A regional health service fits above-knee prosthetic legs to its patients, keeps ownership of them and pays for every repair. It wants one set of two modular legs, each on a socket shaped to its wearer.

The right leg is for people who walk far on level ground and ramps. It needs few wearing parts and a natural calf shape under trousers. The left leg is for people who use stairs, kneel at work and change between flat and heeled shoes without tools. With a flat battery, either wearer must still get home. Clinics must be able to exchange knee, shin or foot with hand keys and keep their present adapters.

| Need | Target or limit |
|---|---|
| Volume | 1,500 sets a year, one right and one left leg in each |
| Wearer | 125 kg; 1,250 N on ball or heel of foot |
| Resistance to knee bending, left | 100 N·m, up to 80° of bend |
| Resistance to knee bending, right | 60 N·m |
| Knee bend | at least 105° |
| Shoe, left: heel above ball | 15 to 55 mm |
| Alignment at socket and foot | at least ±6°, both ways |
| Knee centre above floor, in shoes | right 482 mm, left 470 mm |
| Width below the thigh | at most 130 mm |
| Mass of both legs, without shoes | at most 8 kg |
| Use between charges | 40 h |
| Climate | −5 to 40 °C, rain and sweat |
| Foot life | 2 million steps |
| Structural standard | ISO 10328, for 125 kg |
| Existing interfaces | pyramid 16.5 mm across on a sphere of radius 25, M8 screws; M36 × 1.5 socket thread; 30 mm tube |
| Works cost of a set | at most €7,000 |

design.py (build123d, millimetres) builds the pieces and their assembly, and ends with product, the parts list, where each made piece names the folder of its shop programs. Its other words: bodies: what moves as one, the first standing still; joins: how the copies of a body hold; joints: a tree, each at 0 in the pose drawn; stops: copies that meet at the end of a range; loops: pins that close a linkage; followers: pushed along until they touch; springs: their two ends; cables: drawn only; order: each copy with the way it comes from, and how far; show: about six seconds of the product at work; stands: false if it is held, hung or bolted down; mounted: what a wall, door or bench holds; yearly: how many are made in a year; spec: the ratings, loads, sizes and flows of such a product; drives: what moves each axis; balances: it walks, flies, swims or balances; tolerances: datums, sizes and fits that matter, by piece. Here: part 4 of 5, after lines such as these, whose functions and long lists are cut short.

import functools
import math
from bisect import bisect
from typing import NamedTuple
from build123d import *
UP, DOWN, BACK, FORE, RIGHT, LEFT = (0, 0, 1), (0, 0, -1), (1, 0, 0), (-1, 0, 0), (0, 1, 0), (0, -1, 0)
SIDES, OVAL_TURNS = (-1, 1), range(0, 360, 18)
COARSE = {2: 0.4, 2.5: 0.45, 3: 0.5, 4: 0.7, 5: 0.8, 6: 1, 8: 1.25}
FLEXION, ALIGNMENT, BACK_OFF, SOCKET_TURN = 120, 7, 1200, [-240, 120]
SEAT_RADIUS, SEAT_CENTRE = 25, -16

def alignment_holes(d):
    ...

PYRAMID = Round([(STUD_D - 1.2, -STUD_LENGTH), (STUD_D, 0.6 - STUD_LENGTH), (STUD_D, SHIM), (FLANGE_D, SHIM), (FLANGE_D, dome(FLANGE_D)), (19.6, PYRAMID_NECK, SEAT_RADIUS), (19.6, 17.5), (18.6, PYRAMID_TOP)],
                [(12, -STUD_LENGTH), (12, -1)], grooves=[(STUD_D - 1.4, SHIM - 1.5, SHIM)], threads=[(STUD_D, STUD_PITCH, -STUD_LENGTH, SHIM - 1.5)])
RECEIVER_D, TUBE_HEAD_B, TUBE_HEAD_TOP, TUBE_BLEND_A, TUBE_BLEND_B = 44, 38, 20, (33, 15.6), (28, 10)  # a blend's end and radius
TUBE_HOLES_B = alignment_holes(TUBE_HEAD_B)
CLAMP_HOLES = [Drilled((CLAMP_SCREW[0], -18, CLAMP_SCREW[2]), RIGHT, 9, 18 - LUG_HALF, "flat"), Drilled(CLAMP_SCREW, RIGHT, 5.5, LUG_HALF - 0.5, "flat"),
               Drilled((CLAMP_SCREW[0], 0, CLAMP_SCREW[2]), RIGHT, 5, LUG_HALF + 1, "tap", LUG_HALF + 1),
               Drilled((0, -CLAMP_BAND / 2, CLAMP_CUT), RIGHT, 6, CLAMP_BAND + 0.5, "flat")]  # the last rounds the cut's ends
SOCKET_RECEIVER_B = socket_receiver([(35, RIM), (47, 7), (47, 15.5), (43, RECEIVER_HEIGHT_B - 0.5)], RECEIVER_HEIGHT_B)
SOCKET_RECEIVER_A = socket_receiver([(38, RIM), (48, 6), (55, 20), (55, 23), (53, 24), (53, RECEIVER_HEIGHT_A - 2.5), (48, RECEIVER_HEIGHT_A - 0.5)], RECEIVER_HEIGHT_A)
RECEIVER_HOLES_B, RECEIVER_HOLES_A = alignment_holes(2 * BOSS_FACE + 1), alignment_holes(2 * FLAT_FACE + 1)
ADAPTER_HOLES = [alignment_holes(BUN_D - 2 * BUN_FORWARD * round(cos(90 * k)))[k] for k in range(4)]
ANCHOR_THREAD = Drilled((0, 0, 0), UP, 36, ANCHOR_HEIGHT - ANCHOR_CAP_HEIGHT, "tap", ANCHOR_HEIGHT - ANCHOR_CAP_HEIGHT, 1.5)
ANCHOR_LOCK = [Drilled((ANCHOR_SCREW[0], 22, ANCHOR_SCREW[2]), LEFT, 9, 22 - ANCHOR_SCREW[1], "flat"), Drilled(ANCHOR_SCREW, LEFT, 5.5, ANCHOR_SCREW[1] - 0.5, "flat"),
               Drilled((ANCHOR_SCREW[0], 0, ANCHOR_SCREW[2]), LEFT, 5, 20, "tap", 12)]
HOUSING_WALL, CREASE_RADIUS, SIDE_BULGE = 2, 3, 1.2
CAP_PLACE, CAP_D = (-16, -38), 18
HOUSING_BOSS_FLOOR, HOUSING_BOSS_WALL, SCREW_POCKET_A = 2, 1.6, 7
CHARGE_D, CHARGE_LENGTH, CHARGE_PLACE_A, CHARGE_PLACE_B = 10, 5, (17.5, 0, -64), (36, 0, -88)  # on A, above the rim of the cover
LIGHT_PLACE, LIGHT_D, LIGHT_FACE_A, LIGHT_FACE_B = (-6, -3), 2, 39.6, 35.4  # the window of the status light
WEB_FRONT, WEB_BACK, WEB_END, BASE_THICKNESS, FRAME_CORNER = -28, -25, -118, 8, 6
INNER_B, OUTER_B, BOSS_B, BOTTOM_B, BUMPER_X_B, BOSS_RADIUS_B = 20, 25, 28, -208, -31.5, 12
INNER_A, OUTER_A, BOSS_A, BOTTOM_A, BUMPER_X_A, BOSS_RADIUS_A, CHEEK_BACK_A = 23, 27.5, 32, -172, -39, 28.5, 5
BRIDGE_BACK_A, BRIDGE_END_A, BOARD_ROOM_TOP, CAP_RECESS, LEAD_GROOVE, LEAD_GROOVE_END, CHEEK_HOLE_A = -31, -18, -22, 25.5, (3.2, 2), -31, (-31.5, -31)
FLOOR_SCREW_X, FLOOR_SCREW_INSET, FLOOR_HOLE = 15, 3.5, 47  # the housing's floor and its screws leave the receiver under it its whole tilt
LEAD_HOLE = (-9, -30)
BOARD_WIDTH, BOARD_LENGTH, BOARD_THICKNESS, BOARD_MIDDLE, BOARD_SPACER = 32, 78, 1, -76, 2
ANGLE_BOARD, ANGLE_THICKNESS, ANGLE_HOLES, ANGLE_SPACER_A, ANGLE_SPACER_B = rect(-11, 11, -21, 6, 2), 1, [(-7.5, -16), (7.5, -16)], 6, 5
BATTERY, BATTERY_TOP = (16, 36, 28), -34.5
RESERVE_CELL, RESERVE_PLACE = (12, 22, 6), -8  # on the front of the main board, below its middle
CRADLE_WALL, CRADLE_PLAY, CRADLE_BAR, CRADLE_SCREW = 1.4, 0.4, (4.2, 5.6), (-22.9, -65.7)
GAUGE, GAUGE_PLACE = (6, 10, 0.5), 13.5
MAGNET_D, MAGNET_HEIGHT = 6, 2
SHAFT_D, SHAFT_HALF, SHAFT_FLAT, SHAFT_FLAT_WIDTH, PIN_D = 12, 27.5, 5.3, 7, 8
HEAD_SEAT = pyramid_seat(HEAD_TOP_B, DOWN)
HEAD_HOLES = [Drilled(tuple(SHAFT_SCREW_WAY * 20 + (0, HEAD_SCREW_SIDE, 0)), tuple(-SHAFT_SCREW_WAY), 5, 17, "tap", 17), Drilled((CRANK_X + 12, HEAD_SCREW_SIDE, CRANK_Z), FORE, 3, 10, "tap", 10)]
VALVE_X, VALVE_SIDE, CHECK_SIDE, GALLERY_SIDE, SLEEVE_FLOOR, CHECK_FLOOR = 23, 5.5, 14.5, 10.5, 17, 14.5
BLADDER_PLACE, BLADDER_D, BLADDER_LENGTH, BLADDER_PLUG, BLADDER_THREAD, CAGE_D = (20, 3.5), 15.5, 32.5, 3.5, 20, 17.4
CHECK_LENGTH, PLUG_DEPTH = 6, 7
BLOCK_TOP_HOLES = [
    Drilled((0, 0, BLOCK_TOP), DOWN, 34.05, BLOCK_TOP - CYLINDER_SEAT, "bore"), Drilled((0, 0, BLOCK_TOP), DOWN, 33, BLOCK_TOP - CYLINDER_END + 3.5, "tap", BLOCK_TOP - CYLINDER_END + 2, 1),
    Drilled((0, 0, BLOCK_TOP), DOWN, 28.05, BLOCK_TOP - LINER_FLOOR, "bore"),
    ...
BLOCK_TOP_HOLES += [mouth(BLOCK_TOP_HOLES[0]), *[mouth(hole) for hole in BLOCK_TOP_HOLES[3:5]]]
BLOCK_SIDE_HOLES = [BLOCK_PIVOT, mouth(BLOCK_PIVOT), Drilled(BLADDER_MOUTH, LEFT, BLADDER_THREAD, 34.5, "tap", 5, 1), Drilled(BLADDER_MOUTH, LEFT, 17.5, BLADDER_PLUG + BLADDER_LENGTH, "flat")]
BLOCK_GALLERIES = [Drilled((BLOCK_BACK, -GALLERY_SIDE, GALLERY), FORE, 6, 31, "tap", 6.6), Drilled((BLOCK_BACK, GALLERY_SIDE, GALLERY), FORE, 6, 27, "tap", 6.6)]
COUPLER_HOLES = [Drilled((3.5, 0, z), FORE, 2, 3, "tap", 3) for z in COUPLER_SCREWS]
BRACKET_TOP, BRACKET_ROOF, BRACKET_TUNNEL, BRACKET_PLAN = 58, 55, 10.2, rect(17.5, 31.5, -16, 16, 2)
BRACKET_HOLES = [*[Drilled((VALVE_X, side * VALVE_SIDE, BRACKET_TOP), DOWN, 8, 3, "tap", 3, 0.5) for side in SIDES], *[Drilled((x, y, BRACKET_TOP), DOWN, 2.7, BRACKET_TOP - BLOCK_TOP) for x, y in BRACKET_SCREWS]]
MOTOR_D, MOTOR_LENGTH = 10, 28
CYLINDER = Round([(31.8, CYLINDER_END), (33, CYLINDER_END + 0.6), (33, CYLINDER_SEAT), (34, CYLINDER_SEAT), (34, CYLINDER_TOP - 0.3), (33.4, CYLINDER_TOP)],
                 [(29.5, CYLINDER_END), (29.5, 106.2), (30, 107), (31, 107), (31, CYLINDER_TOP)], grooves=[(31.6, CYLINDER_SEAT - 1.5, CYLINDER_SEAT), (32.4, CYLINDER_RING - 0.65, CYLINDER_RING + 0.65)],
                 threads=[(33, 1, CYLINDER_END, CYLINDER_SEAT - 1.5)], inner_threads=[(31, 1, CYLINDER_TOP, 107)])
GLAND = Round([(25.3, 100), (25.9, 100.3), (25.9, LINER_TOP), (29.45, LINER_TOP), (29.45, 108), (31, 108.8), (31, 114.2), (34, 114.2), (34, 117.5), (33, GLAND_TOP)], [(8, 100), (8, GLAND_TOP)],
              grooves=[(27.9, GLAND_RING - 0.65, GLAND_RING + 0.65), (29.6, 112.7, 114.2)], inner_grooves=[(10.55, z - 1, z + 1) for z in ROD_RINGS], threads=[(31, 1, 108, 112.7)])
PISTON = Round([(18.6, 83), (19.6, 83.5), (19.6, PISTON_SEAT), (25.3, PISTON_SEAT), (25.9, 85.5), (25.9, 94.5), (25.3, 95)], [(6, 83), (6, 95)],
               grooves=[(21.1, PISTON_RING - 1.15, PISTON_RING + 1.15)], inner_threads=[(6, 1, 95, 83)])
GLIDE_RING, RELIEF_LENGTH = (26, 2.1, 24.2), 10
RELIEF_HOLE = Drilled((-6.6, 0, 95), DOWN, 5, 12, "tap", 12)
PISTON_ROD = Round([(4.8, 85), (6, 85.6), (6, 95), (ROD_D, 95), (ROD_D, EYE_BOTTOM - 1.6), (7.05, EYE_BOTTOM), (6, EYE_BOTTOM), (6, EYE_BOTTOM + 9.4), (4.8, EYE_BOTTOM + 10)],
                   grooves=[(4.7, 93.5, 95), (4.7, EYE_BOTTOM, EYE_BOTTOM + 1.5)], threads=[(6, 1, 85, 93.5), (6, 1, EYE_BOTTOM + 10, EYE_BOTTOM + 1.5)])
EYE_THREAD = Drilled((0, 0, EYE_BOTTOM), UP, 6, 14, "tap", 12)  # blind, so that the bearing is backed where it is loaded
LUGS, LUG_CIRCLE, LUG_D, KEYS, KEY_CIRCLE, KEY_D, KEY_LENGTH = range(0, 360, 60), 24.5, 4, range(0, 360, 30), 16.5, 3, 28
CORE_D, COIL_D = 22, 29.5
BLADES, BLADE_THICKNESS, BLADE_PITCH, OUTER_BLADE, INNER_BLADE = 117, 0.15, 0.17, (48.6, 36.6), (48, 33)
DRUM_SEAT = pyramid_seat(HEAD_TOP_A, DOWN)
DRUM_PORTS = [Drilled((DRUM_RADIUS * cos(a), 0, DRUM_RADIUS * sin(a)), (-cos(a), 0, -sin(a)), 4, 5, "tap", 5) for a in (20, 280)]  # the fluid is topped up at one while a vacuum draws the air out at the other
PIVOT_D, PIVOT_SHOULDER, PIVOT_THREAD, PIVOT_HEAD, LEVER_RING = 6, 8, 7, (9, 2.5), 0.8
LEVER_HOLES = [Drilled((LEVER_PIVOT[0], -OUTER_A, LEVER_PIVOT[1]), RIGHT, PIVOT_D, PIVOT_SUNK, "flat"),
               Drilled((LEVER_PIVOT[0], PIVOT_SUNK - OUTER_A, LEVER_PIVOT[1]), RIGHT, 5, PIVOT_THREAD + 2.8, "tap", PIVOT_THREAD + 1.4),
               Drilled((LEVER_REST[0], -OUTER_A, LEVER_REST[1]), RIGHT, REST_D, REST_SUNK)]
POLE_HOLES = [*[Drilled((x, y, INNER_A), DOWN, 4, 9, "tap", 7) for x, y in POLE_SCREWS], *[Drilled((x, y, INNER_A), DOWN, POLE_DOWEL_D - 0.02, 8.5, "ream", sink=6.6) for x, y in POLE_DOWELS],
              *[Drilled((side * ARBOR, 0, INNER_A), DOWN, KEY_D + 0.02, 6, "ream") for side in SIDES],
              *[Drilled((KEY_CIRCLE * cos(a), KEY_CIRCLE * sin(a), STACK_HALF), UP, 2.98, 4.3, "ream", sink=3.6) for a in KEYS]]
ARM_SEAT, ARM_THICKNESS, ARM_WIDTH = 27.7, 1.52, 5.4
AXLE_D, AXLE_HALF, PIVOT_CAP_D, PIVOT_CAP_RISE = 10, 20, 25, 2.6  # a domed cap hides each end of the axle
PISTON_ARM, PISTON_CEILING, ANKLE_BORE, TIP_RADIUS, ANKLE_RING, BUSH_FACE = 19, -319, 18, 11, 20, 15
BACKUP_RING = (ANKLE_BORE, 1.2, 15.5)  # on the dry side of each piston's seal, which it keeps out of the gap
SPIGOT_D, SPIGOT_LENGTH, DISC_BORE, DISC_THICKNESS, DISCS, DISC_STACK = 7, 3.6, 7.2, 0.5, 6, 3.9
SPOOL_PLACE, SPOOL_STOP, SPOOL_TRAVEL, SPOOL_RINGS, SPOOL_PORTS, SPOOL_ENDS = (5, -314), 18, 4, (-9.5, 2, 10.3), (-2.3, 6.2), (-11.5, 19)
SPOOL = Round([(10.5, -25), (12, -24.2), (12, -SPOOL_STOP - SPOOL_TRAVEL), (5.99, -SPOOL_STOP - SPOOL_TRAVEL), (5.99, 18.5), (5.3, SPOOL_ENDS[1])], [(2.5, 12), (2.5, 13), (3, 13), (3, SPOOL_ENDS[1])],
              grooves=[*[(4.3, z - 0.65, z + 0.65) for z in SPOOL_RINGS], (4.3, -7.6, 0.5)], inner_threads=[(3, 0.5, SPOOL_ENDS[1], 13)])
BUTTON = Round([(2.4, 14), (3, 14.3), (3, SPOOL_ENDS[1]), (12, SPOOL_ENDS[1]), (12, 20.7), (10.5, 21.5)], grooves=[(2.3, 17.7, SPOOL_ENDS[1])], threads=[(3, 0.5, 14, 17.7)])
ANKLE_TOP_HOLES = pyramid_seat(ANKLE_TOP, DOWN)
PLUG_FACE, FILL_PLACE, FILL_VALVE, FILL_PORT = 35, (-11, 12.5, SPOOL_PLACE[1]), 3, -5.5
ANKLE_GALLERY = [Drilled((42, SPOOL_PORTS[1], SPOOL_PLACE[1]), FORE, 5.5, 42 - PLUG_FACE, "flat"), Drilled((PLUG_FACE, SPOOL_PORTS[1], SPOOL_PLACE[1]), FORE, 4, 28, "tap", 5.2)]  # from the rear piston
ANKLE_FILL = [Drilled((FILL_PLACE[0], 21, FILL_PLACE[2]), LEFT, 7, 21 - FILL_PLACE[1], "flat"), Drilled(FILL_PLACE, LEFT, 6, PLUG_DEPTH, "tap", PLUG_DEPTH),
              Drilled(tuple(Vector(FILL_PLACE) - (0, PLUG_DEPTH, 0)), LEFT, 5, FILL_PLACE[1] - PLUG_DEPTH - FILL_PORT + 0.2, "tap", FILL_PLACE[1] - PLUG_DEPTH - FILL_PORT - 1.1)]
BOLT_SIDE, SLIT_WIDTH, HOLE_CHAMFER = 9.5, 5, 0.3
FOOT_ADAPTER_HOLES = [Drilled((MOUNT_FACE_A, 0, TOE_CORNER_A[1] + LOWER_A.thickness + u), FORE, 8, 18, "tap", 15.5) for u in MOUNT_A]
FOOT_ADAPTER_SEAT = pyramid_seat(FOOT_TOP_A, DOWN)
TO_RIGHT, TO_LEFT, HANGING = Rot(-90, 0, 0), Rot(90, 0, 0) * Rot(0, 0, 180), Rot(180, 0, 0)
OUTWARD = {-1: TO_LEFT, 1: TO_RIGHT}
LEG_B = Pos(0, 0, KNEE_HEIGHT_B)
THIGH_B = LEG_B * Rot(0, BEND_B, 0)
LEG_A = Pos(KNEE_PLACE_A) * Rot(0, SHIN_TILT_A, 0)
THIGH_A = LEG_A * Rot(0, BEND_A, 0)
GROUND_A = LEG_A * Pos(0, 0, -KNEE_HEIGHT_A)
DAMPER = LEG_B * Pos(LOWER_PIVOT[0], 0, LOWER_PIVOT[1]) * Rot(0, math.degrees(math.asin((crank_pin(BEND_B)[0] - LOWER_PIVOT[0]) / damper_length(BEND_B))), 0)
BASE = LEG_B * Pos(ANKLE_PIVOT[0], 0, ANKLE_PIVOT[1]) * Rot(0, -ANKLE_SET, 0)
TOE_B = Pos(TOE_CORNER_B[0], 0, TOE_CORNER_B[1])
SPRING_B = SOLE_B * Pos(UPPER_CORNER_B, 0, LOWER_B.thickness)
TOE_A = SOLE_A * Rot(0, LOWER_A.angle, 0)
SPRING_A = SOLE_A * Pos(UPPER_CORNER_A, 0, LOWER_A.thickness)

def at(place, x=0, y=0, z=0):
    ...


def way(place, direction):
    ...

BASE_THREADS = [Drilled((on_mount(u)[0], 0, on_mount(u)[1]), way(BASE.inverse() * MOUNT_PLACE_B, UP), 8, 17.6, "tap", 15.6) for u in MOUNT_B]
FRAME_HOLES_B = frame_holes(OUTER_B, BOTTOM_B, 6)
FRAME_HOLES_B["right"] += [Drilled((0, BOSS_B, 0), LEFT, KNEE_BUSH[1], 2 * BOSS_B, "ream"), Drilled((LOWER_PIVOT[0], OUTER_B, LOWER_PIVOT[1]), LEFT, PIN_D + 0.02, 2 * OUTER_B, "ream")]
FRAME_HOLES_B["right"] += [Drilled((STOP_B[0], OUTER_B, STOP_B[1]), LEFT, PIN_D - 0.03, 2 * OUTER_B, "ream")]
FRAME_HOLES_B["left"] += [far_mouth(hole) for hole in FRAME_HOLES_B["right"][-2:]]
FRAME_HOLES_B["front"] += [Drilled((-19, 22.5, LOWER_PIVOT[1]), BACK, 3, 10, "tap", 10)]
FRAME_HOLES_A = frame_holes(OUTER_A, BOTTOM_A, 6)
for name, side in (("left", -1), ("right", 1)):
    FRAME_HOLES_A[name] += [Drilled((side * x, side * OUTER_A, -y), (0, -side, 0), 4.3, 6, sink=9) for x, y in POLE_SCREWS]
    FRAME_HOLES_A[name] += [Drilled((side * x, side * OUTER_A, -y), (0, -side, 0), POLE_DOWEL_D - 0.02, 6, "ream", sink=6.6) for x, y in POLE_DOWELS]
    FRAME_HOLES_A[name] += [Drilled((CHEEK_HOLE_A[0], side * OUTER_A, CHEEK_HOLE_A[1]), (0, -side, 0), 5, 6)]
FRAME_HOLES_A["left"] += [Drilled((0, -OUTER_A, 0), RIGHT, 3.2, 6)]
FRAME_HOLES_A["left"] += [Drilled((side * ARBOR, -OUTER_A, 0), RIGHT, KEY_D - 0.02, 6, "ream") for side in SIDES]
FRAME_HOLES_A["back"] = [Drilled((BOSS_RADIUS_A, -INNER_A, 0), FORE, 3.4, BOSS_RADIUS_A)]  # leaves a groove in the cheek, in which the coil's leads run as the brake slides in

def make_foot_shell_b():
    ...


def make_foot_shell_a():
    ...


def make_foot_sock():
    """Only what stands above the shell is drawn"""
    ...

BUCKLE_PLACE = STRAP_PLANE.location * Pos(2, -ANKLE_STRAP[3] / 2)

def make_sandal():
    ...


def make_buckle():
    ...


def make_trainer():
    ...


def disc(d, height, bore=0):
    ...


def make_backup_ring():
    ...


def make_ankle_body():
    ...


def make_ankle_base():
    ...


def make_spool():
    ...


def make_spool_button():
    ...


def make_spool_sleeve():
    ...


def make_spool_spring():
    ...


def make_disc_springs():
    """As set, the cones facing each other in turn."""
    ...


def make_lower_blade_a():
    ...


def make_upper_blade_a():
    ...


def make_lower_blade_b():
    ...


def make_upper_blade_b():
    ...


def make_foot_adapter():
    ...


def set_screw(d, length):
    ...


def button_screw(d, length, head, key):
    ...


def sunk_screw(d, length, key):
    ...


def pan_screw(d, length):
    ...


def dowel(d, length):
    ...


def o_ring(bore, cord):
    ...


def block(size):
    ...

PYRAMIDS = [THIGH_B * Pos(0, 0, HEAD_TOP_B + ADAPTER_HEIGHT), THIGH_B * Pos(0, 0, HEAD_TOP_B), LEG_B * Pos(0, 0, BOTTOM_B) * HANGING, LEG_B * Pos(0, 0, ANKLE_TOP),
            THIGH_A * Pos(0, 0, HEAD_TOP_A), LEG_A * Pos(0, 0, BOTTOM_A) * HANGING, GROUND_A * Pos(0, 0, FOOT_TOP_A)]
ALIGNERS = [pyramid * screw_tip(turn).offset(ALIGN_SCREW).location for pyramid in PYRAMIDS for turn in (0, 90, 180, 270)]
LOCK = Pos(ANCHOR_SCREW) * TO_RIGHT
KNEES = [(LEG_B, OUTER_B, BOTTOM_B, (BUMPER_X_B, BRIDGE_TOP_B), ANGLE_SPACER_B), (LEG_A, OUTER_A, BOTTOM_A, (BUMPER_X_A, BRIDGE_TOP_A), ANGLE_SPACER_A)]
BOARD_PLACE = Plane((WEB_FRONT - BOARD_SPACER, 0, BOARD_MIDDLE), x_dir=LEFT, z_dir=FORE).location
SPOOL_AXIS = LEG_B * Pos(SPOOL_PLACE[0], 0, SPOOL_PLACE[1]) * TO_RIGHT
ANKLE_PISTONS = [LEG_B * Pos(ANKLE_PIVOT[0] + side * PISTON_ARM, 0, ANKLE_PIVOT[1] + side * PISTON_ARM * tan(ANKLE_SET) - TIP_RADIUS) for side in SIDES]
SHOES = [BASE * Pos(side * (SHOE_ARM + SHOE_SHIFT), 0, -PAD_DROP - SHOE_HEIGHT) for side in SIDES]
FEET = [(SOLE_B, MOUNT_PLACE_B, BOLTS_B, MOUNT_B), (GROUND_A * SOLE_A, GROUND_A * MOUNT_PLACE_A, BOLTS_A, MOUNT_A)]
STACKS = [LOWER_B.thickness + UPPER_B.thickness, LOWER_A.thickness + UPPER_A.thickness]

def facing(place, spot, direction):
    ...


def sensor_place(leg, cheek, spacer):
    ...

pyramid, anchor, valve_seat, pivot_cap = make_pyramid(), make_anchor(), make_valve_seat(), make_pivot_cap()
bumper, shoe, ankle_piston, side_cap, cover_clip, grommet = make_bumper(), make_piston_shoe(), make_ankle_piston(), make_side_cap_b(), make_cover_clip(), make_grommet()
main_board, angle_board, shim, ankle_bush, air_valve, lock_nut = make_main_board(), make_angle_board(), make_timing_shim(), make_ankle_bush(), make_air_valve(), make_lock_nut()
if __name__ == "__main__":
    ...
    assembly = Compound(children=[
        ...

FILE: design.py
        *[LEG_B * Pos(x, OUTER_B, z) * TO_RIGHT * disc(4, ANGLE_SPACER_B, 2.2) for x, z in ANGLE_HOLES],  # Sensor spacer B
        *[LEG_A * Pos(x, OUTER_A, z) * TO_RIGHT * disc(4, ANGLE_SPACER_A, 2.2) for x, z in ANGLE_HOLES],  # Sensor spacer A
        *[sensor_place(leg, cheek, spacer) * Pos(x, y) * HANGING * pan_screw(2, 10) for leg, cheek, _, _, spacer in KNEES for x, y in ANGLE_HOLES],  # Sensor screw
        THIGH_B * TO_RIGHT * Pos(0, 0, SHAFT_HALF - MAGNET_HEIGHT) * disc(MAGNET_D, MAGNET_HEIGHT),  # Magnet-1
        THIGH_A * TO_RIGHT * Pos(0, 0, ARM_SEAT + ARM_THICKNESS) * disc(MAGNET_D, MAGNET_HEIGHT),  # Magnet-2
        *[leg * Pos(WEB_BACK + BATTERY[0] / 2, 0, BATTERY_TOP - BATTERY[2]) * block(BATTERY) for leg, *_ in KNEES],  # Battery
        *[leg * BOARD_PLACE * Pos(0, RESERVE_PLACE, BOARD_THICKNESS) * block(RESERVE_CELL) for leg, *_ in KNEES],  # Reserve cell
        *[facing(leg, (WEB_BACK, *LEAD_HOLE), BACK) * grommet for leg, *_ in KNEES],  # Grommet
        *[leg * Pos(CRADLE_SCREW[0], side * cheek, CRADLE_SCREW[1]) * OUTWARD[side] * pan_screw(2.2, 9.5) for leg, cheek, *_ in KNEES for side in SIDES],  # Cradle screw
        *[leg * Pos(side * GAUGE_PLACE, 0, base + BASE_THICKNESS) * block(GAUGE) for leg, _, base, *_ in KNEES for side in SIDES],  # Load gauge
        *[facing(leg, spot, FORE) * disc(CHARGE_D, CHARGE_LENGTH) for leg, spot in ((LEG_B, CHARGE_PLACE_B), (LEG_A, CHARGE_PLACE_A))],  # Charging socket
        *[facing(leg, (LIGHT_PLACE[0], y, LIGHT_PLACE[1]), LEFT) * disc(LIGHT_D, 2) for leg, y in ((LEG_B, LIGHT_FACE_B), (LEG_A, LIGHT_FACE_A))],  # Status window

        *[leg * Pos(CAP_PLACE[0], side * (cheek + HOUSING_BOSS_FLOOR), CAP_PLACE[1]) * OUTWARD[side] * button_screw(3, 6, 5.7, 2) for leg, cheek, *_ in KNEES for side in SIDES],  # Housing screw
        *[leg * Pos(FLOOR_SCREW_X, side * (cheek - FLOOR_SCREW_INSET), base - HOUSING_WALL) * HANGING * button_screw(3, 8, 5.7, 2) for leg, cheek, base, *_ in KNEES for side in SIDES],  # Floor screw

        LEG_B * make_ankle_body(),  # Ankle body-1
        BASE * make_ankle_base(),  # Ankle base-1
        *[BASE * OUTWARD[side] * ankle_bush for side in SIDES],  # Ankle bush
        BASE * TO_RIGHT * Pos(0, 0, -AXLE_HALF) * dowel(AXLE_D, 2 * AXLE_HALF),  # Ankle axle-1
        *[BASE * OUTWARD[side] * pivot_cap for side in SIDES],  # Pivot cap
        *[place * ankle_piston for place in ANKLE_PISTONS],  # Ankle piston
        *[place * Pos(0, 0, ANKLE_RING) * o_ring(15.25, 1.5) for place in ANKLE_PISTONS],  # Ankle seal
        *[place * Pos(0, 0, ANKLE_RING - 1 - BACKUP_RING[1]) * make_backup_ring() for place in ANKLE_PISTONS],  # Backup ring
        *[place * shoe for place in SHOES],  # Piston shoe
        SHOES[1] * Pos(0, 0, -DISC_STACK) * make_disc_springs(),  # Disc springs-1
        SPOOL_AXIS * make_spool_sleeve(),  # Spool sleeve-1
        SPOOL_AXIS * make_spool(),  # Spool-1
        SPOOL_AXIS * make_spool_button(),  # Spool button-1
        *[SPOOL_AXIS * Pos(0, 0, z) * o_ring(4.15, 1) for z in SPOOL_RINGS],  # Spool seal
        SPOOL_AXIS * Pos(0, 0, -SPOOL_STOP - SPOOL_TRAVEL) * make_spool_spring(),  # Spool spring-1
        facing(LEG_B, (PLUG_FACE, SPOOL_PORTS[1], SPOOL_PLACE[1]), BACK) * set_screw(4, 4),  # Filler plug-1
        TOE_B * make_lower_blade_b(),  # Lower blade B-1
        SPRING_B * make_upper_blade_b(),  # Upper blade B-1
        GROUND_A * TOE_A * make_lower_blade_a(),  # Lower blade A-1
        GROUND_A * SPRING_A * make_upper_blade_a(),  # Upper blade A-1
        GROUND_A * make_foot_adapter(),  # Foot adapter-1
        *[sole * Pos(u, side * BOLT_SIDE) * HANGING * sunk_screw(5, 25, 3) for sole, _, u, _ in FEET for side in SIDES],  # Blade bolt
        *[sole * Pos(u, side * BOLT_SIDE, stack) * lock_nut for (sole, _, u, _), stack in zip(FEET, STACKS) for side in SIDES],  # Blade nut
        *[mount * Pos(u, 0) * HANGING * button_screw(8, 20, 14, 5) for _, mount, _, places in FEET for u in places],  # Mount bolt
        Pos() * make_foot_shell_b(),  # Foot shell B-1
        GROUND_A * make_foot_shell_a(),  # Foot shell A-1
        GROUND_A * make_foot_sock(),  # Foot sock-1
        Pos() * make_sandal(),  # Sandal-1
        BUCKLE_PLACE * make_buckle(),  # Buckle-1
        GROUND_A * make_trainer(),  # Trainer-1
    ])


# ---------------------------------------------------------------- Product

def copies(name, *numbers):
    """One copy's name, or those from the first number to the second."""
    return [f"{name}-{k}" for k in range(numbers[0], numbers[-1] + 1)]


def ones(*names):
    return [name + "-1" for name in names]


def pyramids(*numbers):
    """Pyramids with their shims and pins."""
    return [copy for k in numbers for copy in (f"Pyramid-{k}", f"Timing shim-{k}", *copies("Pyramid pin", 2 * k - 1, 2 * k))]


def made(name, material, finish, form=None, holes=(), folder=None):
    threads = [dict(male=male, d=d, pitch=pitch, **{"from": [0, 0, a], "to": [0, 0, b]})
               for male, group in ((True, form.threads), (False, form.inner_threads)) for d, pitch, a, b in group] if form else []
    threads += [dict(male=False, d=hole.d, pitch=hole.pitch or COARSE[hole.d], **{"from": hole.at, "to": tuple(Vector(hole.at) + Vector(hole.way) * hole.thread)}) for hole in holes if hole.kind == "tap"]
    return {name: {"folder": folder or name.lower().replace(" ", "_"), "material": material, "finish": finish, **({"threads": threads} if threads else {})}}


def bought(name, what, finish=None, material=None, grams=None, **more):
    given = {"bought": what, "finish": finish, "material": material, "grams": grams, **more}
    return {name: {key: value for key, value in given.items() if value is not None}}


def put(names, place=None, direction=UP, travel=30, **more):
    step = {"put": [names] if isinstance(names, str) else names, **more}
    return {**step, "from": way(place, direction), "travel": travel} if place else step


def moves(place, path):
    return [way(place, move) for move in path]


def group(name, *steps):
    return {"group": name, "steps": list(steps)}


def align(k):
    """The four screws that clamp pyramid k."""
    return [put(f"Alignment screw-{n}", ALIGNERS[n - 1], UP, 25) for n in screws_of(k)]


def fit_pyramid(k):
    place = PYRAMIDS[k]
    return [put(f"Timing shim-{k}", place), put(f"Pyramid-{k}", place), put(copies("Pyramid pin", 2 * k - 1, 2 * k), place)]


def socket_steps(k, letter, socket, valve):
    """The anchor is potted with its slit puttied and drawn shut on a dummy, so the socket is at rest when the screw is tight."""
    return [put(f"Socket {letter}-1"), put(f"Anchor-{k}", socket, UP, 320), put(f"Anchor cap-{k}", socket, UP, 320), put(f"Potting {letter}-1", in_place="poured"), put(f"Socket receiver {letter}-1", socket, DOWN),
            put(f"Lock screw-{k}", socket, RIGHT, 60), put(f"Valve seat {letter}-1", socket, valve.z_dir), put(f"Air valve-{3 - k}", socket, valve.z_dir)]


def both_sides(name, first, place, travel):
    return [put(f"{name}-{first + k}", place, (0, side, 0), travel) for k, side in enumerate(SIDES)]


def electronics(k, leg, cradle_name, spacer_name):
    """Steps that fit out a frame; k is 0 on leg B and 1 on leg A."""
    return [put(f"Bumper-{k + 1}", leg), put(copies("Load gauge", 2 * k + 1, 2 * k + 2), leg, BACK, 50),
            put(f"Grommet-{k + 1}", leg, BACK, 70), put(f"Battery-{k + 1}", leg, BACK, 70), put(cradle_name, leg, BACK, 70), *both_sides("Cradle screw", 2 * k + 1, leg, 20),
            put(copies("Board spacer", 4 * k + 1, 4 * k + 4), leg, FORE), put(f"Main board-{k + 1}", leg, FORE), put(copies("Board screw", 4 * k + 1, 4 * k + 4), leg, FORE), put(f"Reserve cell-{k + 1}", leg, FORE),
            *fit_pyramid(3 * k + 2), put(copies(spacer_name, 1, 2), leg, RIGHT)]


def housing(k, leg, letter):
    return [put(f"Angle board-{k + 1}", leg, RIGHT), put(copies("Sensor screw", 2 * k + 1, 2 * k + 2), leg, RIGHT),
            put(f"Housing {letter} left-1", leg, LEFT, 60), put(f"Housing {letter} right-1", leg, RIGHT, 60), put(f"Charging socket-{k + 1}", leg, BACK),
            *both_sides("Housing screw", 2 * k + 1, leg, 20), put(copies("Floor screw", 2 * k + 1, 2 * k + 2), leg, DOWN)]


def blades(k, letter, top):
    sole, mount, _, _ = FEET[k]
    return [put(f"Upper blade {letter}-1"), put(top, mount, UP, 40), put(copies("Mount bolt", 2 * k + 1, 2 * k + 2), mount, DOWN),
            put(f"Lower blade {letter}-1", sole, DOWN), put(copies("Blade bolt", 2 * k + 1, 2 * k + 2), sole, DOWN), put(copies("Blade nut", 2 * k + 1, 2 * k + 2), sole, UP, 15)]


def lead(d, colour, *stops):
    """A cable through (body, its frame, place, direction) in turn."""
    return {"d": d, "finish": colour + " plastic", "through": [[body, at(place, *spot), way(place, tuple(Vector(direction).normalized()))] for body, place, spot, direction in stops]}


def on_shin(body, leg, *stops):
    return [(body, leg, spot, direction) for spot, direction in stops]


PLUG_X, PLUG_TOP, PLUG_BOTTOM, PLUG_SIDE = -32.5, -38.5, -113.5, 10.3


def knee_leads(body, leg, cheek, base, spacer, charge, sensor_run, charge_run):
    gauge, (y, z) = base + BASE_THICKNESS + 0.6, LEAD_HOLE
    return [*[lead(d, colour, *on_shin(body, leg, ((-20.5, y + k, BATTERY_TOP), UP), ((WEB_BACK, y + k, z), FORE), ((-28.5, y + k, z), FORE), ((PLUG_X, y + k, -34.7), DOWN), ((PLUG_X, y + k, PLUG_TOP), DOWN)))
              for d, colour, k in ((1, "red", -1), (0.8, "yellow", 0), (1, "black", 1))],
            lead(1.2, "blue", *on_shin(body, leg, ((0, cheek + spacer - 1.5, -20), DOWN), *sensor_run, ((PLUG_X, 13.5, -31), LEFT), ((PLUG_X, 9, -35.5), DOWN), ((PLUG_X, 9, PLUG_TOP), DOWN))),
            *[lead(0.8, colour, *on_shin(body, leg, *charge_run(Vector(charge) - (CHARGE_LENGTH, 0, 0), k), ((-34.5, -5, k - 30.5), RIGHT), ((PLUG_X, k, -35.5), DOWN), ((PLUG_X, k, PLUG_TOP), DOWN)))
              for colour, k in (("red", -0.5), ("black", 0.5))],
            lead(0.8, "white", *on_shin(body, leg, ((GAUGE_PLACE - 3, 3, gauge), FORE), ((0, 3, gauge), FORE), ((3 - GAUGE_PLACE, 3, gauge), FORE))),
            lead(1, "white", *on_shin(body, leg, ((-GAUGE_PLACE - 3, 0, gauge), FORE), ((-23.5, 0, gauge + 7), (-0.25, 0, 1)), ((-28.6, 0, (base - 118) / 2 - 8), (-0.1, 0, 1)), ((PLUG_X, 0, -121), UP), ((PLUG_X, 0, PLUG_BOTTOM), UP)))]


SENSOR_RUN_B = [((0, 28.2, -27), DOWN), ((-5, 27.5, -28.8), FORE), ((-24, 27.5, -28.8), FORE), ((PLUG_X, 20, -31), LEFT)]
SENSOR_RUN_A = [((0, 29, -27), DOWN), ((-5, 28.8, -31), FORE), ((-27.5, 28.8, -31), FORE), ((CHEEK_HOLE_A[0], 25, CHEEK_HOLE_A[1]), LEFT)]


def charge_run_b(start, k):
    """Out through the cheek's window, and round its front edge."""
    return [(start + (0, 0, k), FORE), ((start.X - 4, -6, start.Z + k), LEFT), ((22, -18, start.Z + k - 1), (-1, -0.6, 0)), ((8, -22.5, k - 92), (-1, -0.3, 0)), ((-4, -26.5, k - 88), (-1, -0.3, 0.7)),
            ((k - 24, -27.5, -52), (-0.3, 0, 1)), ((k - 28, -27.5, -34), (-0.6, 0, 1)), ((-34.5, -19, k - 28), RIGHT)]


def charge_run_a(start, k):
    """Over the cradle, and through the grommet with the pack's wires."""
    y, z = LEAD_HOLE[0] - k, LEAD_HOLE[1] + 1.1
    return [(start - (0, k, 0), FORE), ((-3, y, -44), UP), ((-10, y, -31), FORE), ((-21, y, z), FORE), ((-29.5, y, z), FORE)]


def motor_lead(side):
    top = BRACKET_TOP + MOTOR_LENGTH
    return lead(1.4, "grey", *on_shin("damper", DAMPER, ((VALVE_X, side * VALVE_SIDE, top), UP), ((VALVE_X - 2, side * 10.5, top + 5), (-0.4, side, 0)), ((15, side * 16, top - 1), (-0.3, 0, -1)),
                                      ((8, side * 18, 56), (-0.5, 0, -1)), ((0, side * 18.5, 47), FORE), ((-13, side * 15.5, 47), (-1, -side * 0.5, 0))),
                *on_shin("shin B", LEG_B, ((PLUG_X, side * PLUG_SIDE, -122), UP), ((PLUG_X, side * PLUG_SIDE, PLUG_BOTTOM), UP)))


def coil_lead(side):
    """Down the groove in the left cheek, in through the cheek's hole, and down beside the board."""
    k, (x, z) = 0.6 * side, CHEEK_HOLE_A
    under = [((-34.5, -10, -124), RIGHT), ((-34.5, 4, -124), RIGHT)] if side > 0 else [((x, -15, -121), RIGHT)]
    return lead(1.1, "red", *on_shin("shin A", LEG_A, ((k, -4, -CORE_D / 2), UP), ((k, -4, -3.2), UP), ((k, -7.2, 0), LEFT), ((k, -23.5, 0), LEFT), ((k, -26.7, -3.2), DOWN), ((k, -26.7, -24), DOWN),
                                      ((k - 0.3, -28.3, -28.5), (-0.3, -0.4, -1)), ((-5, -28.8, z - k), FORE), ((x + 4, -28.8, z - k), FORE), ((x, -25, z - k), RIGHT), ((x - k, -19.5, z - 8), DOWN),
                                      ((x - k, -19.5, PLUG_BOTTOM), DOWN), *under, ((PLUG_X, side * PLUG_SIDE, PLUG_BOTTOM - 3), UP), ((PLUG_X, side * PLUG_SIDE, PLUG_BOTTOM), UP)))


def hinge(name, on, moves, place, axis, span, **more):
    return {"name": name, "type": "hinge", "on": on, "moves": moves, "at": at(place), "axis": way(place, axis), **({"range": span} if span else {}), **more}


def slide(name, on, moves, place, axis, span, **more):
    return {**hinge(name, on, moves, place, axis, span, **more), "type": "slide"}


def screws_of(k):
    return range(4 * k + 1, 4 * k + 5)


def socket_turn(letter, socket, bend):
    """The straightened leg turns about the thigh in the anchor's thread, once the lock screw is eased. One turn gives every setting; more unscrews it."""
    lock = {**hinge(f"lock screw {letter}", "sockets", f"lock screw {letter}", socket * LOCK, UP, [0, 360]), "type": "screw", "pitch": COARSE[5]}
    turn = hinge(f"socket turn {letter}", "sockets", f"receiver {letter}", socket, UP, SOCKET_TURN, holds_by=[f"Anchor-{'BA'.index(letter) + 1}", f"Socket receiver {letter}-1"],
                 after={lock["name"]: 360, f"knee {letter}": -bend}, lifted=True)
    return [lock, {**turn, "type": "screw", "pitch": ANCHOR_THREAD.pitch}]


def alignment(name, k, on, moves):
    """Pyramid k tilts on its spherical seat once its four screws are backed off."""
    screws = [{**hinge(f"set screw {n}", on, f"set screw {n}", ALIGNERS[n - 1], UP, [0, BACK_OFF]), "type": "screw", "pitch": COARSE[8]} for n in screws_of(k)]
    ball = hinge(name, on, moves, PYRAMIDS[k] * Pos(0, 0, SEAT_CENTRE), UP, {"tilt": [-ALIGNMENT, ALIGNMENT], "lean": [-ALIGNMENT, ALIGNMENT], "turn": [-3, 3]},
                 holds_by=[f"Alignment screw-{4 * k + 4}", f"Pyramid-{k}" if k else "Adapter B-1"], after={joint["name"]: BACK_OFF for joint in screws}, lifted=True)
    return [*screws, {**ball, "type": "ball"}]


# Pyramids 1, 2 and 5, on knee B and under both knees, are clamped in the same way; they are set square and listed as fixed
ALIGNMENTS = [("socket alignment B", 0, "receiver B", "thigh B"), ("foot alignment B", 3, "shin B", "ankle"), ("socket alignment A", 4, "receiver A", "thigh A"), ("foot alignment A", 6, "shin A", "foot A")]
AL7075, AL6061, ALLOY_STEEL, STAINLESS, BRONZE = "aluminium 7075-T6", "aluminium 6061-T6", "alloy steel 42CrMo4", "stainless steel 303", "phosphor bronze"
PALE, DARK, CARBON, BLACK, BLUE, SKIN = "#c3c9cb", "#3d4448", "#323434", "#1e2021", "#1f4266", "#dba57f"
HARD_PIN = dict(finish="steel", material="bearing steel 100Cr6")

product = {
    "name": "Above-knee prosthetic legs",
    "yearly": 1500,
    "pieces": {
        **made("Socket B", "copolyester", PALE + " plastic"),
        **made("Socket A", "copolyester", CARBON + " plastic"),
        **made("Valve seat B", "ABS", PALE + " plastic", folder="valve_seat"),
        **made("Valve seat A", "ABS", CARBON + " plastic", folder="valve_seat"),
        **made("Anchor", ALLOY_STEEL, "nickel", holes=[ANCHOR_THREAD, *ANCHOR_LOCK]),
        **made("Anchor cap", "rubber NBR", "black rubber"),
        **made("Socket receiver B", ALLOY_STEEL, "nickel", SOCKET_RECEIVER_B, RECEIVER_HOLES_B),
        **made("Socket receiver A", AL7075, BLACK + " paint", SOCKET_RECEIVER_A, RECEIVER_HOLES_A),
        **made("Adapter B", ALLOY_STEEL, "#4f585c paint", holes=ADAPTER_HOLES, folder="adapter"),
        **made("Pyramid", ALLOY_STEEL, "nickel", PYRAMID),
        **made("Timing shim", "stainless spring steel 301", "stainless steel"),
        **made("Tube clamp", AL7075, "aluminium", holes=alignment_holes(RECEIVER_D) + CLAMP_HOLES),
        **made("Tube A", AL7075, "aluminium", holes=alignment_holes(RECEIVER_D)),
        **made("Tube B", ALLOY_STEEL, "nickel", holes=TUBE_HOLES_B),
        **made("Frame B", AL7075, "aluminium", holes=sum(FRAME_HOLES_B.values(), [])),
        **made("Knee head", AL7075, DARK + " paint", holes=HEAD_SEAT + HEAD_HOLES),
        **made("Knee shaft", "bearing steel 100Cr6", "steel"),
        **made("Bladder cage", AL6061, "aluminium"),
        **made("Valve block", AL6061, "aluminium", holes=BLOCK_TOP_HOLES + BLOCK_SIDE_HOLES + BLOCK_GALLERIES),
        **made("Valve sleeve", BRONZE, "bronze"),
        **made("Valve core", STAINLESS, "stainless steel"),
        **made("Coupler", "brass C360", "brass", holes=COUPLER_HOLES),
        **made("Motor bracket", AL6061, "aluminium", holes=BRACKET_HOLES),
        **made("Liner", AL7075, "aluminium"),
        **made("Cylinder", AL7075, "aluminium", CYLINDER),
        **made("Gland", AL7075, "aluminium", GLAND),
        **made("Piston", AL7075, "aluminium", PISTON, [RELIEF_HOLE]),
        **made("Piston rod", "hardened shaft steel", "chrome", PISTON_ROD),
        **made("Rod eye", AL7075, "aluminium", holes=[EYE_THREAD]),
        **made("Return spring", "spring steel", "steel"),
        **made("Cradle B", "ABS", "black plastic"),
        **made("Housing B left", "PC-ABS", PALE + " plastic"),
        **made("Housing B right", "PC-ABS", PALE + " plastic"),
        **made("Knee pad", "rubber NBR", DARK + " rubber"),
        **made("Side cap", "acetal (POM)", "black plastic"),
        **made("Frame A", AL7075, "aluminium", holes=sum(FRAME_HOLES_A.values(), [])),
        **made("Drum", AL7075, "aluminium", holes=DRUM_SEAT + DRUM_PORTS + LEVER_HOLES),
        **made("Knee cap", "rubber NBR", BLUE + " rubber"),
        **made("Lock lever", "stainless steel 304", "stainless steel"),
        **made("Outer blade", "spring steel", "steel"),
        **made("Inner blade", "spring steel", "steel"),
        **made("End cap", AL7075, "aluminium"),
        **made("Pole plate", "free-cutting steel 11SMnPb30", "nickel", holes=POLE_HOLES),
        **made("Core", "free-cutting steel 11SMnPb30", "nickel"),
        **made("Sensor arm", "stainless steel 304", "stainless steel"),
        **made("Spring cap", "PC-ABS", BLUE + " plastic"),
        **made("Sensor cap", "PC-ABS", BLUE + " plastic"),
        **made("Cradle A", "ABS", "black plastic"),
        **made("Housing A left", "PC-ABS", BLUE + " plastic"),
        **made("Housing A right", "PC-ABS", BLUE + " plastic"),
        **made("Calf cover", "PP", BLACK + " plastic"),
        **made("Cover clip", "acetal (POM)", "black plastic"),
        **made("Bumper", "TPU", "black rubber"),
        **made("Main board", "FR4", "green"),
        **made("Angle board", "FR4", "green"),
        **made("Ankle body", AL7075, DARK + " paint", holes=ANKLE_TOP_HOLES + ANKLE_GALLERY + ANKLE_FILL),
        **made("Ankle base", AL7075, DARK + " paint", holes=BASE_THREADS),
        **made("Pivot cap", AL6061, DARK + " paint"),
        **made("Ankle bush", BRONZE, "bronze"),
        **made("Ankle piston", STAINLESS, "stainless steel"),
        **made("Piston shoe", BRONZE, "bronze"),
        **made("Spool sleeve", BRONZE, "bronze"),
        **made("Spool", STAINLESS, "stainless steel", SPOOL),
        **made("Spool button", STAINLESS, "stainless steel", BUTTON),
        **made("Spool spring", "spring steel", "zinc steel"),
        **made("Lower blade B", "spring steel", BLACK + " paint"),
        **made("Upper blade B", ALLOY_STEEL, BLACK + " paint"),  # both upper blades: annealed plate, hardened through in oil and spring tempered to 46 HRC
        **made("Lower blade A", "spring steel", BLACK + " paint"),
        **made("Upper blade A", ALLOY_STEEL, BLACK + " paint"),
        **made("Foot adapter", AL7075, "aluminium", holes=[*FOOT_ADAPTER_HOLES, *FOOT_ADAPTER_SEAT]),
        **made("Foot shell B", "rubber", SKIN + " rubber"),
        **made("Foot shell A", "rubber", SKIN + " rubber"),

        **bought("Alignment screw", "ISO4026 M8x14", "blackened steel"),  # class 45H, at 15 N m with thread compound
        **bought("Lock screw", "ISO4762 M5x16", "zinc steel"),
        **bought("Lever screw", "low-head shoulder screw 6 x 8, M5 x 7, A2-70", "stainless steel", "stainless steel 304", 3.6,
                 threads=[{"male": True, "d": 5, "pitch": COARSE[5], "from": [0, 0, -PIVOT_SHOULDER], "to": [0, 0, -PIVOT_SHOULDER - PIVOT_THREAD]}]),
        **bought("Lever rest", "slotted spring pin ISO 8752 2 x 8", "stainless steel", "stainless spring steel 301", 0.13),
        **bought("Pyramid pin", "slotted spring pin ISO 8752 4 x 8", "blackened steel", "spring steel", 0.5),
        **bought("Clamp screw", "ISO4762 M5x20", "zinc steel"),  # class 8.8
        **bought("Shaft screw", "ISO4026 M5x8"),
        **bought("Pin screw", "ISO4026 M3x5"),
        **bought("Coupler screw", "ISO4026 M2x2"),
        **bought("Homing screw", "ISO4026 M2x4"),  # it stands out, and the controller finds a valve's zero by turning it against the bracket
        **bought("Thrust washer", "PTFE washer 3.2 x 7 x 0.5", "white plastic", grams=0.03),  # takes the oil's push on a core to the motor's case

        **bought("Gallery plug", "ISO4026 M6x5"),
        **bought("Filler plug", "ISO4026 M4x4"),
        **bought("Fluid plug", "ISO4026 M4x4"),
        **bought("Bracket screw", "ISO4762 M2.5x20"),
        **bought("Pole screw", "ISO10642 M4x10"),
        **bought("Blade bolt", "ISO10642 M5x25"),
        **bought("Blade nut", "ISO7040 M5"),
        **bought("Mount bolt", "ISO7380 M8x20"),  # class 10.9, at 25 N m
        **bought("Housing screw", "ISO7380 M3x6"),
        **bought("Floor screw", "ISO7380 M3x8"),
        **bought("Board screw", "ISO7045 M2x5"),
        **bought("Sensor screw", "ISO7045 M2x10"),
        **bought("Cradle screw", "TAPPING 2.2x9.5"),
        **bought("Clip screw", "TAPPING 2.9x13"),
        **bought("Key pin", "ISO2338 3x28", "stainless steel", STAINLESS),  # austenitic, so that the flux passes the fluid
        **bought("Spring pin", "hardened dowel ISO 8734 3 x 22", grams=1.2, **HARD_PIN),
        **bought("Sensor pin", "ISO2338 3x14"),
        **bought("Pole dowel", "hardened dowel ISO 8734 6 x 12", grams=2.6, **HARD_PIN),
        **bought("Spring post", "hardened dowel ISO 8734 3 x 20", grams=1.1, **HARD_PIN),
        **bought("Ankle axle", "hardened dowel ISO 8734 10 x 40", grams=25, **HARD_PIN),
        **bought("Crank pin", "hardened dowel ISO 8734 8 x 36", grams=14, **HARD_PIN),
        **bought("Lower pin", "hardened dowel ISO 8734 8 x 50", grams=20, **HARD_PIN),
        **bought("Stop pin B", "hardened dowel ISO 8734 8x50", grams=20, **HARD_PIN),
        **bought("Knee bearing", "flanged steel-backed PTFE bush ISO 3547, 12 x 14 x 9", "bronze", grams=4),
        **bought("Pivot bearing", "flanged steel-backed PTFE bush ISO 3547, 8 x 10 x 9.5", "bronze", grams=2.7),
        **bought("Eye bush", "steel-backed PTFE bush ISO 3547, 8 x 10 x 12", "bronze", grams=2.5),
        **bought("Drum bearing inner", "BEARING 6805"),
        **bought("Drum bearing outer", "BEARING 6805"),
        **bought("Magnet", "MAGNET 6x2"),  # magnetised across its diameter
        **bought("Cap ring", "ORING 9x1.5"),  # the rings are drawn as fitted, a little stretched
        **bought("Valve seal", "ORING 4x1"),
        **bought("Cylinder seal", "ORING 32x1"),
        **bought("Gland seal", "ORING 27.5x1"),
        **bought("Rod seal", "ORING 7.5x1.5"),
        **bought("Piston seal", "ORING 20.6x1.8"),
        **bought("Glide ring", "step-cut PTFE piston glide ring 26 x 24.2 x 2.1", "brown plastic", "PTFE", 0.3, flexible=True),
        **bought("Fluid seal", "spring-energised PTFE rotary lip seal 45 x 48 x 2.1", "black plastic", "PTFE", 0.9, flexible=True),
        **bought("Ankle seal", "ORING 15x1.5"),  # those of the ankle are 90 Shore A, for 300 bar in gaps of 0.03
        **bought("Backup ring", "cut PTFE back-up ring 18 x 15.5 x 1.2", "white plastic", "PTFE", 0.2, flexible=True),
        **bought("Spool seal", "ORING 4x1"),
        **bought("Lock ring", "ORING 6x1"),  # its drag keeps the lever where it is put
        **bought("Relief valve", "screw-in relief valve M5 x 10, opens at 160 bar", "stainless steel", STAINLESS, 1.2,  # from under the piston to above it
                 threads=[{"male": True, "d": 5, "pitch": COARSE[5], "from": [0, 0, 0], "to": [0, 0, RELIEF_LENGTH]}]),
        **bought("Magnetic fluid", "magnetorheological fluid, 5 ml", "black plastic", grams=16),
        **bought("Status window", "clear acrylic rod 2 x 2", "clear", "acrylic", 0.01),
        **bought("Check valve", "screw-in check valve M5 x 6, 400 bar", "stainless steel", STAINLESS, 0.7,  # in the damper it opens from the bladder to the gallery, in the ankle inward
                 threads=[{"male": True, "d": 5, "pitch": COARSE[5], "from": [0, 0, 0], "to": [0, 0, CHECK_LENGTH]}]),
        **bought("Disc springs", "stack of 6 disc springs DIN 2093 B14, 14 x 7.2 x 0.5, free height 5.4", "blackened steel", "spring steel", 2.7),
        **bought("Gas bladder", "nitrogen bladder 15.5 x 32.5, 3 bar", "black rubber", "rubber NBR", 2),
        **bought("Bladder plug", "sealing plug M20x1", "steel", "mild steel S235", 8.1, threads=[{"male": True, "d": BLADDER_THREAD, "pitch": 1, "from": [0, 0, 0], "to": [0, 0, -BLADDER_PLUG]}]),
        **bought("Gearmotor", "DC motor 10 mm with 64:1 gearhead and encoder, 3.7 V 0.3 A", "steel", "stainless steel 304", 11,
                 threads=[{"male": True, "d": 8, "pitch": 0.5, "from": [0, 0, BRACKET_TOP], "to": [0, 0, BRACKET_ROOF]}]),
        **bought("Gearmotor shaft", "DC motor 10 mm with 64:1 gearhead and encoder, 3.7 V 0.3 A", "steel", "stainless steel 304", 0.6),
        **bought("Coil", "potted copper coil 22 x 30 x 20, two windings of 210 turns, 3.7 V 2.5 ohm", "copper", "copper", 40),
        **bought("Torsion spring", "flat spiral torsion spring 10 x 1.2, 7 turns, 0.54 N m a radian", "steel", "spring steel", 55),
        **bought("Battery", "lithium-ion pack 3.7 V 1600 mAh with protection and thermistor", "blue plastic", grams=34),
        **bought("Reserve cell", "lithium-polymer cell 3.7 V 100 mAh, 2 A", "blue plastic", grams=3),
        **bought("Load gauge", "foil strain gauge, half bridge 1 kohm", "orange plastic", grams=0.1),
        **bought("Charging socket", "magnetic charging socket 5 V 1 A", "black plastic", grams=2),
        **bought("Grommet", "rubber grommet for a 5 mm hole", "black rubber", "rubber NBR", 0.1),
        **bought("Board spacer", "nylon spacer 4 x 2.2 x 2", "white plastic", "PA6", 0.02),
        **bought("Sensor spacer B", "nylon spacer 4 x 2.2 x 5", "white plastic", "PA6", 0.05),
        **bought("Sensor spacer A", "nylon spacer 4 x 2.2 x 6", "white plastic", "PA6", 0.06),
        **bought("Potting B", "two-part epoxy potting resin with microballoons, 0.7 g/ml", "grey plastic", "resin", 80),
        **bought("Potting A", "two-part epoxy potting resin with microballoons, 0.7 g/ml, black", "black plastic", "resin", 70),
        **bought("Air valve", "suction socket valve 40 mm", "white plastic", "ABS", 12),
        **bought("Foot sock", "prosthetic foot sock", "#d8d9db fabric", "fabric", 15),
        **bought("Sandal", "block-heel sandal, size 38", "#18191a leather", "leather", 230, prop=True),
        **bought("Buckle", "block-heel sandal, size 38", "brass", "brass C260", 3, prop=True),
        **bought("Trainer", "trainer, size 44", "#eceeef leather", "leather", 450, prop=True),
    },
    "bodies": {
        "sockets": ones("Socket B", "Socket A"),
        "lock screw B": ["Lock screw-1"], "receiver B": ones("Socket receiver B"),
        "lock screw A": ["Lock screw-2"], "receiver A": ones("Socket receiver A"),
        **{f"set screw {n}": copies("Alignment screw", n) for _, k, _, _ in ALIGNMENTS for n in screws_of(k)},
        "thigh B": [*ones("Adapter B", "Knee head", "Knee shaft", "Shaft screw", "Crank pin", "Pin screw", "Magnet"), *pyramids(1), *copies("Alignment screw", 5, 8)],
        "shin B": [*ones("Frame B", "Lower pin", "Stop pin B", "Cradle B", "Housing B left", "Housing B right", "Knee pad", "Main board", "Reserve cell", "Angle board", "Battery", "Grommet", "Charging socket", "Status window", "Bumper", "Tube B"),
                   "Pin screw-2", "Tube clamp-2", "Clamp screw-2", *pyramids(2), *copies("Alignment screw", 9, 12), *copies("Board spacer", 1, 4), *copies("Board screw", 1, 4),
                   *[copy for name in ("Knee bearing", "Side cap", "Cap ring", "Sensor spacer B", "Sensor screw", "Cradle screw", "Load gauge", "Housing screw", "Floor screw") for copy in copies(name, 1, 2)]],
        "ankle": [*ones("Ankle body", "Spool sleeve", "Spool spring", "Filler plug"), "Check valve-3", "Gallery plug-5", *copies("Ankle bush", 1, 2), *pyramids(3)],
        "damper": [*ones("Valve block", "Motor bracket", "Gas bladder", "Bladder cage", "Bladder plug", "Liner", "Cylinder", "Cylinder seal", "Gland", "Gland seal", "Return spring"), *copies("Gallery plug", 1, 4),
                   *[copy for name in ("Pivot bearing", "Valve sleeve", "Gearmotor", "Thrust washer", "Bracket screw", "Check valve", "Rod seal") for copy in copies(name, 1, 2)]],
        "rod": ones("Piston rod", "Piston", "Piston seal", "Glide ring", "Relief valve", "Rod eye", "Eye bush"),
        **{f"{name} valve": [f"{piece}-{k}" for piece in ("Valve core", "Valve seal", "Coupler", "Coupler screw", "Homing screw", "Gearmotor shaft")] for k, name in ((1, "bending"), (2, "straightening"))},
        "foot B": [*ones("Ankle base", "Ankle axle", "Lower blade B", "Upper blade B", "Foot shell B", "Sandal", "Buckle"),
                   *[copy for name in ("Pivot cap", "Blade bolt", "Blade nut", "Mount bolt") for copy in copies(name, 1, 2)]],
        "front piston": ones("Ankle piston", "Ankle seal", "Backup ring"),
        "rear piston": ["Ankle piston-2", "Ankle seal-2", "Backup ring-2"],
        "spool": [*ones("Spool", "Spool button"), *copies("Spool seal", 1, 3)],
        "front shoe": ["Piston shoe-1"], "rear shoe": ["Piston shoe-2", "Disc springs-1"],
        "lock lever": ones("Lock lever"),
        "thigh A": [*ones("Drum", "Knee cap", "Lever screw", "Lever rest", "Lock ring", "Sensor arm"), "Magnet-2", *pyramids(4), *copies("Outer blade", 1, BLADES - BLADES // 2),
                    *[copy for name in ("End cap", "Drum bearing outer", "Spring pin", "Sensor pin", "Fluid plug") for copy in copies(name, 1, 2)]],
        "shin A": [*ones("Frame A", "Core", "Coil", "Magnetic fluid", "Torsion spring", "Spring cap", "Sensor cap", "Cradle A", "Housing A left", "Housing A right", "Calf cover",
                         "Tube clamp", "Clamp screw", "Tube A"),
                   "Main board-2", "Reserve cell-2", "Angle board-2", "Battery-2", "Grommet-2", "Charging socket-2", "Status window-2", "Bumper-2", *copies("Inner blade", 1, BLADES // 2), *copies("Key pin", 1, len(KEYS)), *copies("Pole screw", 1, 4), *copies("Pole dowel", 1, 4),
                   *copies("Cover clip", 1, 2), *copies("Clip screw", 1, 2), *pyramids(5), *copies("Alignment screw", 21, 24), *copies("Board spacer", 5, 8), *copies("Board screw", 5, 8),
                   *[copy for name in ("Pole plate", "Spring post", "Fluid seal", "Drum bearing inner", "Sensor spacer A") for copy in copies(name, 1, 2)],
                   *[copy for name in ("Sensor screw", "Cradle screw", "Load gauge", "Housing screw", "Floor screw") for copy in copies(name, 3, 4)]],
        "foot A": [*ones("Foot adapter", "Lower blade A", "Upper blade A", "Foot shell A", "Foot sock", "Trainer"), *pyramids(6),
                   *[copy for name in ("Blade bolt", "Blade nut", "Mount bolt") for copy in copies(name, 3, 4)]],
    },
    "joins": [
        # Epoxy bonds anchor, potting and valve seat to the roughened socket.
        *[[*pair, "glue"] for k, letter in ((1, "B"), (2, "A")) for pair in ((f"Anchor-{k}", f"Socket {letter}-1"), (f"Potting {letter}-1", f"Anchor-{k}"), (f"Potting {letter}-1", f"Socket {letter}-1"),
                                                                             (f"Valve seat {letter}-1", f"Socket {letter}-1"), (f"Air valve-{3 - k}", f"Valve seat {letter}-1"))],
        ["Anchor cap-1", "Anchor-1", "press"], ["Anchor cap-2", "Anchor-2", "press"],
        ["Tube clamp-1", "Tube A-1", "clamp"], ["Tube clamp-2", "Tube B-1", "clamp"],  # toe-out is set by turning the tube in it, on leg A before the cover goes on; listed as fixed
        *[[copy, "Frame B-1", "press"] for copy in ("Bumper-1", *copies("Knee bearing", 1, 2))], ["Bumper-2", "Frame A-1", "press"],
        *[[copy, "Valve block-1", join] for name, join in (("Pivot bearing", "press"), ("Valve sleeve", "glue")) for copy in copies(name, 1, 2)], ["Eye bush-1", "Rod eye-1", "press"],
        ["Stop pin B-1", "Frame B-1", "press"], ["Lever rest-1", "Drum-1", "press"], ["Knee cap-1", "Drum-1", "glue"],
        ["Grommet-1", "Frame B-1", "press"], ["Grommet-2", "Frame A-1", "press"], ["Magnet-1", "Knee shaft-1", "glue"], ["Magnet-2", "Sensor arm-1", "glue"],
        ["Knee pad-1", "Housing B left-1", "glue"], *[[f"Cap ring-{k}", copy, "press"] for k, hand in ((1, "left"), (2, "right")) for copy in (f"Side cap-{k}", f"Housing B {hand}-1")],
        *[[f"Reserve cell-{k}", f"Main board-{k}", "glue"] for k in (1, 2)],
        ["Charging socket-1", "Housing B left-1", "glue"], ["Charging socket-2", "Housing A left-1", "glue"], ["Status window-1", "Housing B right-1", "glue"], ["Status window-2", "Sensor cap-1", "glue"],
        *[[copy, "Frame B-1", "glue"] for copy in copies("Load gauge", 1, 2)], *[[copy, "Frame A-1", "glue"] for copy in copies("Load gauge", 3, 4)],
        # Caps, core and key pins are pressed in wet with sealing compound, which keeps the fluid in.
        *[pair for k in (1, 2) for pair in ([f"End cap-{k}", "Drum-1", "press"], [f"Drum bearing outer-{k}", f"End cap-{k}", "press"], [f"Drum bearing inner-{k}", f"Pole plate-{k}", "press"],
                                            ["Core-1", f"Pole plate-{k}", "press"], *[[pin, f"Pole plate-{k}", "press"] for pin in copies("Key pin", 1, len(KEYS))])],
        ["Coil-1", "Core-1", "glue"], *[[pin, "End cap-1", "press"] for pin in copies("Spring pin", 1, 2)], *[[pin, copy, "press"] for pin in copies("Sensor pin", 1, 2) for copy in ("End cap-2", "Sensor arm-1")],
        *[[f"Fluid seal-{k}", f"Pole plate-{k}", "press"] for k in (1, 2)],
        *[[pin, copy, "press"] for k in (1, 2) for pin in copies("Pole dowel", 2 * k - 1, 2 * k) for copy in (f"Pole plate-{k}", "Frame A-1")], *[[pin, "Frame A-1", "press"] for pin in copies("Spring post", 1, 2)],
        ["Spring cap-1", "Frame A-1", "glue"], ["Sensor cap-1", "Frame A-1", "glue"],  # with silicone, which seals them and peels for service
        *[[copy, "Tube A-1", "clamp"] for copy in copies("Cover clip", 1, 2)],
        *[[copy, "Ankle body-1", "press"] for copy in copies("Ankle bush", 1, 2)], *[[copy, "Ankle base-1", "press"] for copy in ("Ankle axle-1", *copies("Pivot cap", 1, 2))], ["Spool sleeve-1", "Ankle body-1", "glue"],
        *[[pin, copy, "press"] for k, host in enumerate(ones("Knee head", "Frame B", "Ankle body", "Drum", "Frame A", "Foot adapter"), 1)
          for pin in copies("Pyramid pin", 2 * k - 1, 2 * k) for copy in (host, f"Pyramid-{k}")],
        # Thread compound locks the rod, the lever's screw, the spool's button, the pivots' set screws and the blades' mount bolts, and seals plugs and valves.
        ["Lever screw-1", "Drum-1", "glue"], ["Spool button-1", "Spool-1", "glue"], ["Relief valve-1", "Piston-1", "glue"], *[[copy, "Drum-1", "glue"] for copy in copies("Fluid plug", 1, 2)],
        ["Piston rod-1", "Piston-1", "glue"], ["Piston rod-1", "Rod eye-1", "glue"], ["Shaft screw-1", "Knee head-1", "glue"], ["Pin screw-1", "Knee head-1", "glue"], ["Pin screw-2", "Frame B-1", "glue"],
        *[[copy, "Valve block-1", "glue"] for copy in ("Bladder plug-1", *copies("Gallery plug", 1, 4), *copies("Check valve", 1, 2))],
        *[[copy, "Ankle body-1", "glue"] for copy in ("Filler plug-1", "Check valve-3", "Gallery plug-5")],
        *[[bolt, host, "glue"] for k, host in enumerate(ones("Ankle base", "Foot adapter"), 1) for bolt in copies("Mount bolt", 2 * k - 1, 2 * k)],
        ["Foot shell B-1", "Lower blade B-1", "snap"], ["Foot shell A-1", "Lower blade A-1", "snap"],
    ],
